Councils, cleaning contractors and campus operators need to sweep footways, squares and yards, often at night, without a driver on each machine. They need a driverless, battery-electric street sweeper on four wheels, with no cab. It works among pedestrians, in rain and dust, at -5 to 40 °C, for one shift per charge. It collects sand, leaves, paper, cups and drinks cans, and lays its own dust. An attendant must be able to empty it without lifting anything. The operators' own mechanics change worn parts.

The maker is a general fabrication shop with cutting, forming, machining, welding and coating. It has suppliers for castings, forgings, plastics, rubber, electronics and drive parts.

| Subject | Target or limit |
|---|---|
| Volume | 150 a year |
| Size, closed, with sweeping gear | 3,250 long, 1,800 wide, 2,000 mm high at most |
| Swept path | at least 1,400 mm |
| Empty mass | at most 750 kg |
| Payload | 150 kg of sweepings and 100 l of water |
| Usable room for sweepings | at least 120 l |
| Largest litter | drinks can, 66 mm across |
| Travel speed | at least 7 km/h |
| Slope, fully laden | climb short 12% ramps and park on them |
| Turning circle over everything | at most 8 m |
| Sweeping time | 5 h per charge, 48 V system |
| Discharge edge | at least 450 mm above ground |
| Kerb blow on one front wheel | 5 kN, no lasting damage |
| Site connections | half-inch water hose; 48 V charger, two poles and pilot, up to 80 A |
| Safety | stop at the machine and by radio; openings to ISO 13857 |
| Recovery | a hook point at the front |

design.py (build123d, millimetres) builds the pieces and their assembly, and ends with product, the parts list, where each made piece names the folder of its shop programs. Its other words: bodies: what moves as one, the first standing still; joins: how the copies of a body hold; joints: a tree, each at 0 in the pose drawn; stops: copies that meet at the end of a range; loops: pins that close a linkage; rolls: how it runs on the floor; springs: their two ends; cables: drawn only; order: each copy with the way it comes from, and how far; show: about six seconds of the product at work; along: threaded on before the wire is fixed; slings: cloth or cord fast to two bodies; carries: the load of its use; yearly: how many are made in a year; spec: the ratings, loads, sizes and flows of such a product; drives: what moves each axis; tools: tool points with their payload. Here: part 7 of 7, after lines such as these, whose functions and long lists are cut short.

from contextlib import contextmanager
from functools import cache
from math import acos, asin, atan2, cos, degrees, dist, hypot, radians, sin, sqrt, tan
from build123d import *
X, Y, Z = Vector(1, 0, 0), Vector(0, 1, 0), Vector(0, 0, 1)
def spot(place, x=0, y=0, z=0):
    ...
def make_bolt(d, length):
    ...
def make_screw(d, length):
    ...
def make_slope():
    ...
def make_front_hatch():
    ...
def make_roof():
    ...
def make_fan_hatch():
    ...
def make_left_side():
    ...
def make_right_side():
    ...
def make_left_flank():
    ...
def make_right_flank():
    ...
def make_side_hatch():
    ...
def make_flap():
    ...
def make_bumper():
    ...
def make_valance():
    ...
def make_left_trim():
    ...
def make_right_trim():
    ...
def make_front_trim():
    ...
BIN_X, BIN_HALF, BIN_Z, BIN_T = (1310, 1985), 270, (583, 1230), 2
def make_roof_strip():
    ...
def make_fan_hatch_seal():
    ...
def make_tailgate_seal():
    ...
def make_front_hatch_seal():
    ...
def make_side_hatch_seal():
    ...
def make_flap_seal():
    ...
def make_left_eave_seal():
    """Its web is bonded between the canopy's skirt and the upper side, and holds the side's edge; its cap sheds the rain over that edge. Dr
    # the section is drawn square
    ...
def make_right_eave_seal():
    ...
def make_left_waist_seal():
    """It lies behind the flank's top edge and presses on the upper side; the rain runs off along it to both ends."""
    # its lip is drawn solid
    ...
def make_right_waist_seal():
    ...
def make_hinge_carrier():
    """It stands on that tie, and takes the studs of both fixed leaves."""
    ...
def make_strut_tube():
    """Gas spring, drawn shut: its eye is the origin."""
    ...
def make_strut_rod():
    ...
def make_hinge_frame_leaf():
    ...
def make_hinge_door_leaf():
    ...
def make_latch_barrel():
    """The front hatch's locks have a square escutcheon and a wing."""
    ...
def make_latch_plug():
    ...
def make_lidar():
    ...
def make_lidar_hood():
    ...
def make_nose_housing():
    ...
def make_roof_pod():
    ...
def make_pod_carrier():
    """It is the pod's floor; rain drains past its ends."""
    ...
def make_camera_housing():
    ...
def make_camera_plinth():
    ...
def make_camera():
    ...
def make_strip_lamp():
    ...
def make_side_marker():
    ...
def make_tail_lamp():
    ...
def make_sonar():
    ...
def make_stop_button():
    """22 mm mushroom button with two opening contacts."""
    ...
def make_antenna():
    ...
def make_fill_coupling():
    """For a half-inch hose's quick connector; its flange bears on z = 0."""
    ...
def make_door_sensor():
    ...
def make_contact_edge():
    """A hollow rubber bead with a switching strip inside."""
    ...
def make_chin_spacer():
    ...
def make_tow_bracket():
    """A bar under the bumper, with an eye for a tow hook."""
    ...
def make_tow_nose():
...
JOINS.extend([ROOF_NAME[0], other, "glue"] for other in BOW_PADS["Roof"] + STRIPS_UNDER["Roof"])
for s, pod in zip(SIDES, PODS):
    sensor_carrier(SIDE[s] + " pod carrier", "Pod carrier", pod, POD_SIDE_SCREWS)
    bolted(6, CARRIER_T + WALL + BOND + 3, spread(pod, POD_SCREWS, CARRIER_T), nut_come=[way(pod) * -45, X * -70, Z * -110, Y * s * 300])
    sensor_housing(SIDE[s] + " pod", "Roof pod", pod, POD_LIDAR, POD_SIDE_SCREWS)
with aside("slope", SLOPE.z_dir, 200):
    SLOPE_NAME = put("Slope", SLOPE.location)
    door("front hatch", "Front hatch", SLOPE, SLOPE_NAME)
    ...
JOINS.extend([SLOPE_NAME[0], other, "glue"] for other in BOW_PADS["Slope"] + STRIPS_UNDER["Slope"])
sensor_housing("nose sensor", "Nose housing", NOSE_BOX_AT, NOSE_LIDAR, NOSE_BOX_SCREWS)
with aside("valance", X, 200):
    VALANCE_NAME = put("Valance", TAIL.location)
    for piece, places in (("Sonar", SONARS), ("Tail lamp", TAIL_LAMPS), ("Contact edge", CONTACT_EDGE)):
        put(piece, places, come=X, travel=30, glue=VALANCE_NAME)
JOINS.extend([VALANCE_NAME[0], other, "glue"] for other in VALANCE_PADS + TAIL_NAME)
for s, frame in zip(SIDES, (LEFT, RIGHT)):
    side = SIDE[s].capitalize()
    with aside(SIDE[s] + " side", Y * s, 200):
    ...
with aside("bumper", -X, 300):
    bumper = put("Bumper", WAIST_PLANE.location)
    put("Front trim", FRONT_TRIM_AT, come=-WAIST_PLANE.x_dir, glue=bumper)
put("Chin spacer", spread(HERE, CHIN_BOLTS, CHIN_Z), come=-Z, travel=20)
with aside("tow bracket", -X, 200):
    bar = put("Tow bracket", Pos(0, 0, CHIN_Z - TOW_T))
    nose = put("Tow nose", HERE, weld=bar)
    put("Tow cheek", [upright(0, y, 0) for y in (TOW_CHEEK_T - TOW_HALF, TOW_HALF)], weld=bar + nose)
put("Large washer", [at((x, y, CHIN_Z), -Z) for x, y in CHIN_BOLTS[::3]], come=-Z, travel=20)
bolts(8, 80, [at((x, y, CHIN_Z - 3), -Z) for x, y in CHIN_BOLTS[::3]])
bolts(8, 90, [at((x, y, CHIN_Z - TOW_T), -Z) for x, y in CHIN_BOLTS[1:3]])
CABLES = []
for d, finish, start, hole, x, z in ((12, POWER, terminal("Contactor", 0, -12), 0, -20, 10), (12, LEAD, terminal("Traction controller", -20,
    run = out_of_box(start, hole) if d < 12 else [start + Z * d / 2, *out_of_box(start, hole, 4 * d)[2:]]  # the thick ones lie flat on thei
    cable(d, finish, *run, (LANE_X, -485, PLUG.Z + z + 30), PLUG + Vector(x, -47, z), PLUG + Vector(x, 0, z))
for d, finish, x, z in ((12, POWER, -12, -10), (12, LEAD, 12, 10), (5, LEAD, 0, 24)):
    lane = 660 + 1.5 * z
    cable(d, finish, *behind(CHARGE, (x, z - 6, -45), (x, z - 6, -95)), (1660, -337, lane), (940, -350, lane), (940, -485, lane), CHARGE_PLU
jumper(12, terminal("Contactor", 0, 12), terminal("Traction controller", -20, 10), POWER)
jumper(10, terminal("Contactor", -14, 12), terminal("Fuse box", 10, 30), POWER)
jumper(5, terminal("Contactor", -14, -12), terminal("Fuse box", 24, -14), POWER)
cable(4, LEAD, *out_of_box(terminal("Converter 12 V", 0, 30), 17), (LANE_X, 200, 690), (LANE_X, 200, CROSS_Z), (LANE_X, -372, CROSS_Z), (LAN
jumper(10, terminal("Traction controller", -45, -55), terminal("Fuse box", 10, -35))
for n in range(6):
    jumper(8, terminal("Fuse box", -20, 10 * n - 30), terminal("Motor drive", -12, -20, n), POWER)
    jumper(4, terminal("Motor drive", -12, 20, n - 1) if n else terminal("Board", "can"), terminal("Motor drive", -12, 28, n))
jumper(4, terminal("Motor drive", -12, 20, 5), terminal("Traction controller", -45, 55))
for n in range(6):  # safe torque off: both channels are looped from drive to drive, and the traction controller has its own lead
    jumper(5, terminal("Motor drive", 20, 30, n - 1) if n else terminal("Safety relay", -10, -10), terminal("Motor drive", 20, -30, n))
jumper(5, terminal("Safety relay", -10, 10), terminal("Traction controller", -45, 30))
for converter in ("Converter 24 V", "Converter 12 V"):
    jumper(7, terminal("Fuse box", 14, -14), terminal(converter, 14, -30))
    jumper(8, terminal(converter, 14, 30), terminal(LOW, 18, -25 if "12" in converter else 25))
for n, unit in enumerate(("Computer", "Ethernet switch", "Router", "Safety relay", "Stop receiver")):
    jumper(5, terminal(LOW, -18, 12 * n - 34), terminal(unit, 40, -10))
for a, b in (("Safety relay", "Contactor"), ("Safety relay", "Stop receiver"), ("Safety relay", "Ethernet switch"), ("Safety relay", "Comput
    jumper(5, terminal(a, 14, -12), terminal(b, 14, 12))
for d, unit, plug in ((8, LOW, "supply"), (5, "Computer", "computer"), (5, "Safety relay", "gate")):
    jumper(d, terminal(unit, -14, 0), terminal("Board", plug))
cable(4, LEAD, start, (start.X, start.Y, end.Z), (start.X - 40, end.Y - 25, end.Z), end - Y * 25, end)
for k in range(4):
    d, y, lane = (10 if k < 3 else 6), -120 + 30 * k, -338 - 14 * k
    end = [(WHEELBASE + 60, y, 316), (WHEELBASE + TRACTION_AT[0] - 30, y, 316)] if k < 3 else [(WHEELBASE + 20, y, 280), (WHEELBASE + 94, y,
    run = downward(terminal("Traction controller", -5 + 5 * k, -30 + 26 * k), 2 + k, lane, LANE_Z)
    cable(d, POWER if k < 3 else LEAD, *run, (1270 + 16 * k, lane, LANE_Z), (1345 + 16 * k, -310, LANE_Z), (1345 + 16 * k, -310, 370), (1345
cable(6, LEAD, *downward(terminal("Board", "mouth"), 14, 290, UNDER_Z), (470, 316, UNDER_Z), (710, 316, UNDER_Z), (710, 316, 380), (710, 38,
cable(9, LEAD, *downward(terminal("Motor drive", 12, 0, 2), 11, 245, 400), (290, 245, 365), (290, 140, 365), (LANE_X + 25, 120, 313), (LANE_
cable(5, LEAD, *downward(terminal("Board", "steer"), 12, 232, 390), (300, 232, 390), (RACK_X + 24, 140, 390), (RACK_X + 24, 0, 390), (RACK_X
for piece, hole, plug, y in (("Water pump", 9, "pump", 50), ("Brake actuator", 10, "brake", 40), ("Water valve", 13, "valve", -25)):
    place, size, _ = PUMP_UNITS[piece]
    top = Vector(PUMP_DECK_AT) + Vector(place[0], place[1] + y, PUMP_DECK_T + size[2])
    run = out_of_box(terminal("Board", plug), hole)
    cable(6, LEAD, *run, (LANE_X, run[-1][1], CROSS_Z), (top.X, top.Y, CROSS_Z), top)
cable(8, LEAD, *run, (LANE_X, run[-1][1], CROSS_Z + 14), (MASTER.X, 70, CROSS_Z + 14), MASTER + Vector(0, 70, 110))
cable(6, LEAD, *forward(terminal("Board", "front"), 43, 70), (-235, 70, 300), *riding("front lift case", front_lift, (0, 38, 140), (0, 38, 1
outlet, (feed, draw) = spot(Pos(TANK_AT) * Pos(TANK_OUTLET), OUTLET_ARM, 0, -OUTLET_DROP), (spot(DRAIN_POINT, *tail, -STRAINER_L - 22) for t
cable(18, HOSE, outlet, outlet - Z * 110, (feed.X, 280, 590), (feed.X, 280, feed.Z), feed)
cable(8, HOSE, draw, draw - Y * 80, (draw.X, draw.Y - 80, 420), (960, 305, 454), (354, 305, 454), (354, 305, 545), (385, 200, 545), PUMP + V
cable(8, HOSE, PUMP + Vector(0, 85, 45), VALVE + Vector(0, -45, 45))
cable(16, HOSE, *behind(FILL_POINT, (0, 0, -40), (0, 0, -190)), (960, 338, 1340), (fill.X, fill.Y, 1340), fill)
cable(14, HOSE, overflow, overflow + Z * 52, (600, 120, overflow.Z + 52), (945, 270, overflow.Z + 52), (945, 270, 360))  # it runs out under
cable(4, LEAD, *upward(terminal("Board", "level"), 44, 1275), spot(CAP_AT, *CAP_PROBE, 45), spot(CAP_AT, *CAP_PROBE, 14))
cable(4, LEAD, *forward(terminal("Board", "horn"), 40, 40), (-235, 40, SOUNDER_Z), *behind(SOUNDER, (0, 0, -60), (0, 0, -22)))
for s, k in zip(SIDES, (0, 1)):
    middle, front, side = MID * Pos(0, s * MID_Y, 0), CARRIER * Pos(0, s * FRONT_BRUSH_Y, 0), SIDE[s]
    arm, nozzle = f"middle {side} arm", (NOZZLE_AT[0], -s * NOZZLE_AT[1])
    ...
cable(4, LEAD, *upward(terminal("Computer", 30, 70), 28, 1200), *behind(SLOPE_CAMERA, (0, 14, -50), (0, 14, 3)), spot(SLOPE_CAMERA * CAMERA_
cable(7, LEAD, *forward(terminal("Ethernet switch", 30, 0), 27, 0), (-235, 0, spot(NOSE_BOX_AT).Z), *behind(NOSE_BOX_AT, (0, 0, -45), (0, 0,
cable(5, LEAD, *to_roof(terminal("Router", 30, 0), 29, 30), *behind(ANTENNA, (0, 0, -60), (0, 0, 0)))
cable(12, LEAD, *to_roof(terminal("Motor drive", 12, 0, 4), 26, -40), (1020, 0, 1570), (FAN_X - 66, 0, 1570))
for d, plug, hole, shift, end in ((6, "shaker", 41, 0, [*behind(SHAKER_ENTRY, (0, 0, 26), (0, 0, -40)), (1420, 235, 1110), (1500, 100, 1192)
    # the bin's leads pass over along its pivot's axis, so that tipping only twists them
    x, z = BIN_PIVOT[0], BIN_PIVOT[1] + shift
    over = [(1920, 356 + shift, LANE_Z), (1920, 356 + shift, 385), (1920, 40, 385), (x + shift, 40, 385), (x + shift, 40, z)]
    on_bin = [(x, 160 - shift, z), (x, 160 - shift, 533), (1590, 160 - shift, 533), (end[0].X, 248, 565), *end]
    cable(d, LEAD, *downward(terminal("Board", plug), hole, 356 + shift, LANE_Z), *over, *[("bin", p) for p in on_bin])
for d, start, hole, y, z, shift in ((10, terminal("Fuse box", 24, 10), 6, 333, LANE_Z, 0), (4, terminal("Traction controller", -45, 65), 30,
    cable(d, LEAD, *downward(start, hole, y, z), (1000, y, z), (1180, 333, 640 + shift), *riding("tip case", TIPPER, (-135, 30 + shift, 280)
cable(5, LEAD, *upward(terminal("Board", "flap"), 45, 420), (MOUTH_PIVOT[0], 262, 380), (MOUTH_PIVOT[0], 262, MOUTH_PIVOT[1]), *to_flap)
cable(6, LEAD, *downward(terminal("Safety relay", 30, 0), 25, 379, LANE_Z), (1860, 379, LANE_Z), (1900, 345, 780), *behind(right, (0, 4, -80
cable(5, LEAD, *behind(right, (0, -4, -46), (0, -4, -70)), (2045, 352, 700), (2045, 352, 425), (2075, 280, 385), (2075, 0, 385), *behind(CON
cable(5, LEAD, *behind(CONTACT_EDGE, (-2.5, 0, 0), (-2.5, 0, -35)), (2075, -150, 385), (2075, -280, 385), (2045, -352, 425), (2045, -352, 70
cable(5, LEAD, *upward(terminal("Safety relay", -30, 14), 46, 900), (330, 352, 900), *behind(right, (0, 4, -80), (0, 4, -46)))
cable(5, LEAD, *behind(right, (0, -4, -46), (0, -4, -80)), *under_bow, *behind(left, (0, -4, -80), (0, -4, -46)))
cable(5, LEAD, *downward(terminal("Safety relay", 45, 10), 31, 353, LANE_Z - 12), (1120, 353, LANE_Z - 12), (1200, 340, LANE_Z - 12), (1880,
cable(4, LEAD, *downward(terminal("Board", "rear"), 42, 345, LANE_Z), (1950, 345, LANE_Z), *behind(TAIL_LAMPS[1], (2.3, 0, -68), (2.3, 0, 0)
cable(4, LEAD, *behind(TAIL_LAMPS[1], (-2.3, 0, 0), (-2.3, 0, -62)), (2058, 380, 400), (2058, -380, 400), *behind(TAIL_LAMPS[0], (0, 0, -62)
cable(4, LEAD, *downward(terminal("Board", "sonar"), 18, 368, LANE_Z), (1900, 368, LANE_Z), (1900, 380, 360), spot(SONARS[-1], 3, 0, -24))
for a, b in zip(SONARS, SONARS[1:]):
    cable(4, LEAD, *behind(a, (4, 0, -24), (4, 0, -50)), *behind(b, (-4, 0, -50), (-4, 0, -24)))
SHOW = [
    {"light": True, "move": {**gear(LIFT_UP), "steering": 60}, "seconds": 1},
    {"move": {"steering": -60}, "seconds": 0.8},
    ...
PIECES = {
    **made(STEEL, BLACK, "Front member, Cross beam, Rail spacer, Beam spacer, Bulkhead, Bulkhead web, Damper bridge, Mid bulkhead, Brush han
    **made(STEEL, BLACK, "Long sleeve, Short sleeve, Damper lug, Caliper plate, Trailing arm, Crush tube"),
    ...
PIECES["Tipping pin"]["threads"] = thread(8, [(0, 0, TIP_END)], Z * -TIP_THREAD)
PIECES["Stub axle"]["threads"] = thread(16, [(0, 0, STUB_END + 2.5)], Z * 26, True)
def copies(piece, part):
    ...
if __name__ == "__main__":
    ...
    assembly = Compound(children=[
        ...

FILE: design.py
        *copies("Hinge carrier", make_hinge_carrier()),  # Hinge carrier
        *copies("Tailgate seal", make_tailgate_seal()),  # Tailgate seal
        *copies("Stop button", make_stop_button()),  # Stop button
        *copies("Door sensor", make_door_sensor()),  # Door sensor
        *copies("Door magnet", make_door_sensor()),  # Door magnet
        *copies("Strut tube", make_strut_tube()),  # Strut tube
        *copies("Strut rod", make_strut_rod()),  # Strut rod
        *copies("Roof", make_roof()),  # Roof
        *copies("Fan hatch", make_fan_hatch()),  # Fan hatch
        *copies("Fan hatch seal", make_fan_hatch_seal()),  # Fan hatch seal
        *copies("Roof strip", make_roof_strip()),  # Roof strip
        *copies("Antenna", make_antenna()),  # Antenna
        *copies("Camera housing", make_camera_housing()),  # Camera housing
        *copies("Camera", make_camera()),  # Camera
        *copies("Pod carrier", make_pod_carrier()),  # Pod carrier
        *copies("Roof pod", make_roof_pod()),  # Roof pod
        *copies("Lidar", make_lidar()),  # Lidar
        *copies("Bolt M5x16", make_bolt(5, 16)),  # Bolt M5x16
        *copies("Lidar hood", make_lidar_hood()),  # Lidar hood
        *copies("Slope", make_slope()),  # Slope
        *copies("Front hatch seal", make_front_hatch_seal()),  # Front hatch seal
        *copies("Front hatch", make_front_hatch()),  # Front hatch
        *copies("Latch barrel", make_latch_barrel()),  # Latch barrel
        *copies("Latch plug", make_latch_plug()),  # Latch plug
        *copies("Camera plinth", make_camera_plinth()),  # Camera plinth
        *copies("Screw M5x16", make_screw(5, 16)),  # Screw M5x16
        *copies("Strip lamp", make_strip_lamp()),  # Strip lamp
        *copies("Nose housing", make_nose_housing()),  # Nose housing
        *copies("Valance", make_valance()),  # Valance
        *copies("Sonar", make_sonar()),  # Sonar
        *copies("Tail lamp", make_tail_lamp()),  # Tail lamp
        *copies("Contact edge", make_contact_edge()),  # Contact edge
        *copies("Left side", make_left_side()),  # Left side
        *copies("Left flank", make_left_flank()),  # Left flank
        *copies("Side marker", make_side_marker()),  # Side marker
        *copies("Left trim", make_left_trim()),  # Left trim
        *copies("Side hatch seal", make_side_hatch_seal()),  # Side hatch seal
        *copies("Side hatch", make_side_hatch()),  # Side hatch
        *copies("Silver frame leaf", make_hinge_frame_leaf()),  # Silver frame leaf
        *copies("Silver door leaf", make_hinge_door_leaf()),  # Silver door leaf
        *copies("Flap seal", make_flap_seal()),  # Flap seal
        *copies("Flap", make_flap()),  # Flap
        *copies("Right side", make_right_side()),  # Right side
        *copies("Right flank", make_right_flank()),  # Right flank
        *copies("Right trim", make_right_trim()),  # Right trim
        *copies("Left eave seal", make_left_eave_seal()),  # Left eave seal
        *copies("Right eave seal", make_right_eave_seal()),  # Right eave seal
        *copies("Left waist seal", make_left_waist_seal()),  # Left waist seal
        *copies("Right waist seal", make_right_waist_seal()),  # Right waist seal
        *copies("Fill coupling", make_fill_coupling()),  # Fill coupling
        *copies("Strainer body", make_strainer_body()),  # Strainer body
        *copies("Strainer cap", make_strainer_cap()),  # Strainer cap
        *copies("Strainer nut", make_strainer_nut()),  # Strainer nut
        *copies("Bumper", make_bumper()),  # Bumper
        *copies("Front trim", make_front_trim()),  # Front trim
        *copies("Chin spacer", make_chin_spacer()),  # Chin spacer
        *copies("Tow bracket", make_tow_bracket()),  # Tow bracket
        *copies("Tow nose", make_tow_nose()),  # Tow nose
        *copies("Tow cheek", make_tow_cheek()),  # Tow cheek
        *copies("Bolt M8x90", make_bolt(8, 90)),  # Bolt M8x90
    ])

product = {
    "name": "Autonomous street sweeper",
    "yearly": 150,
    "pieces": PIECES,
    "bodies": BODIES,
    "joins": JOINS,
    "joints": JOINTS,
    "loops": LOOPS,
    "stops": STOPS,
    "slings": [[SUCTION_HOSE, "frame", "mouth"]],
    "springs": SPRINGS,
    "drives": DRIVES,
    "rolls": {"along": [-1, 0, 0], "wheels": WHEELS},
    "tools": [{"on": "Bin shell-1", "at": [sum(BIN_X) / 2, 0, BIN_Z[0]], "payload_kg": 150}],  # the sweepings lie all over the bin's floor
    "carries": [{"on": ["Bin shell-1"], "newtons": 1500}, {"on": ["Water tank-1"], "newtons": 1000}],
    "cables": CABLES,
    "order": ORDER,
    "show": SHOW,
    "spec": {
        "grams": 600000,
        "volts": 48,
        "run_hours": 5,
        "flows": [{"of": "water", "bar": 0, "in": xyz(spot(Pos(TANK_AT), 0, 0, TANK[2] - 20)), "out": xyz(outlet + Z * 2), "bore": 10}],
    },
}
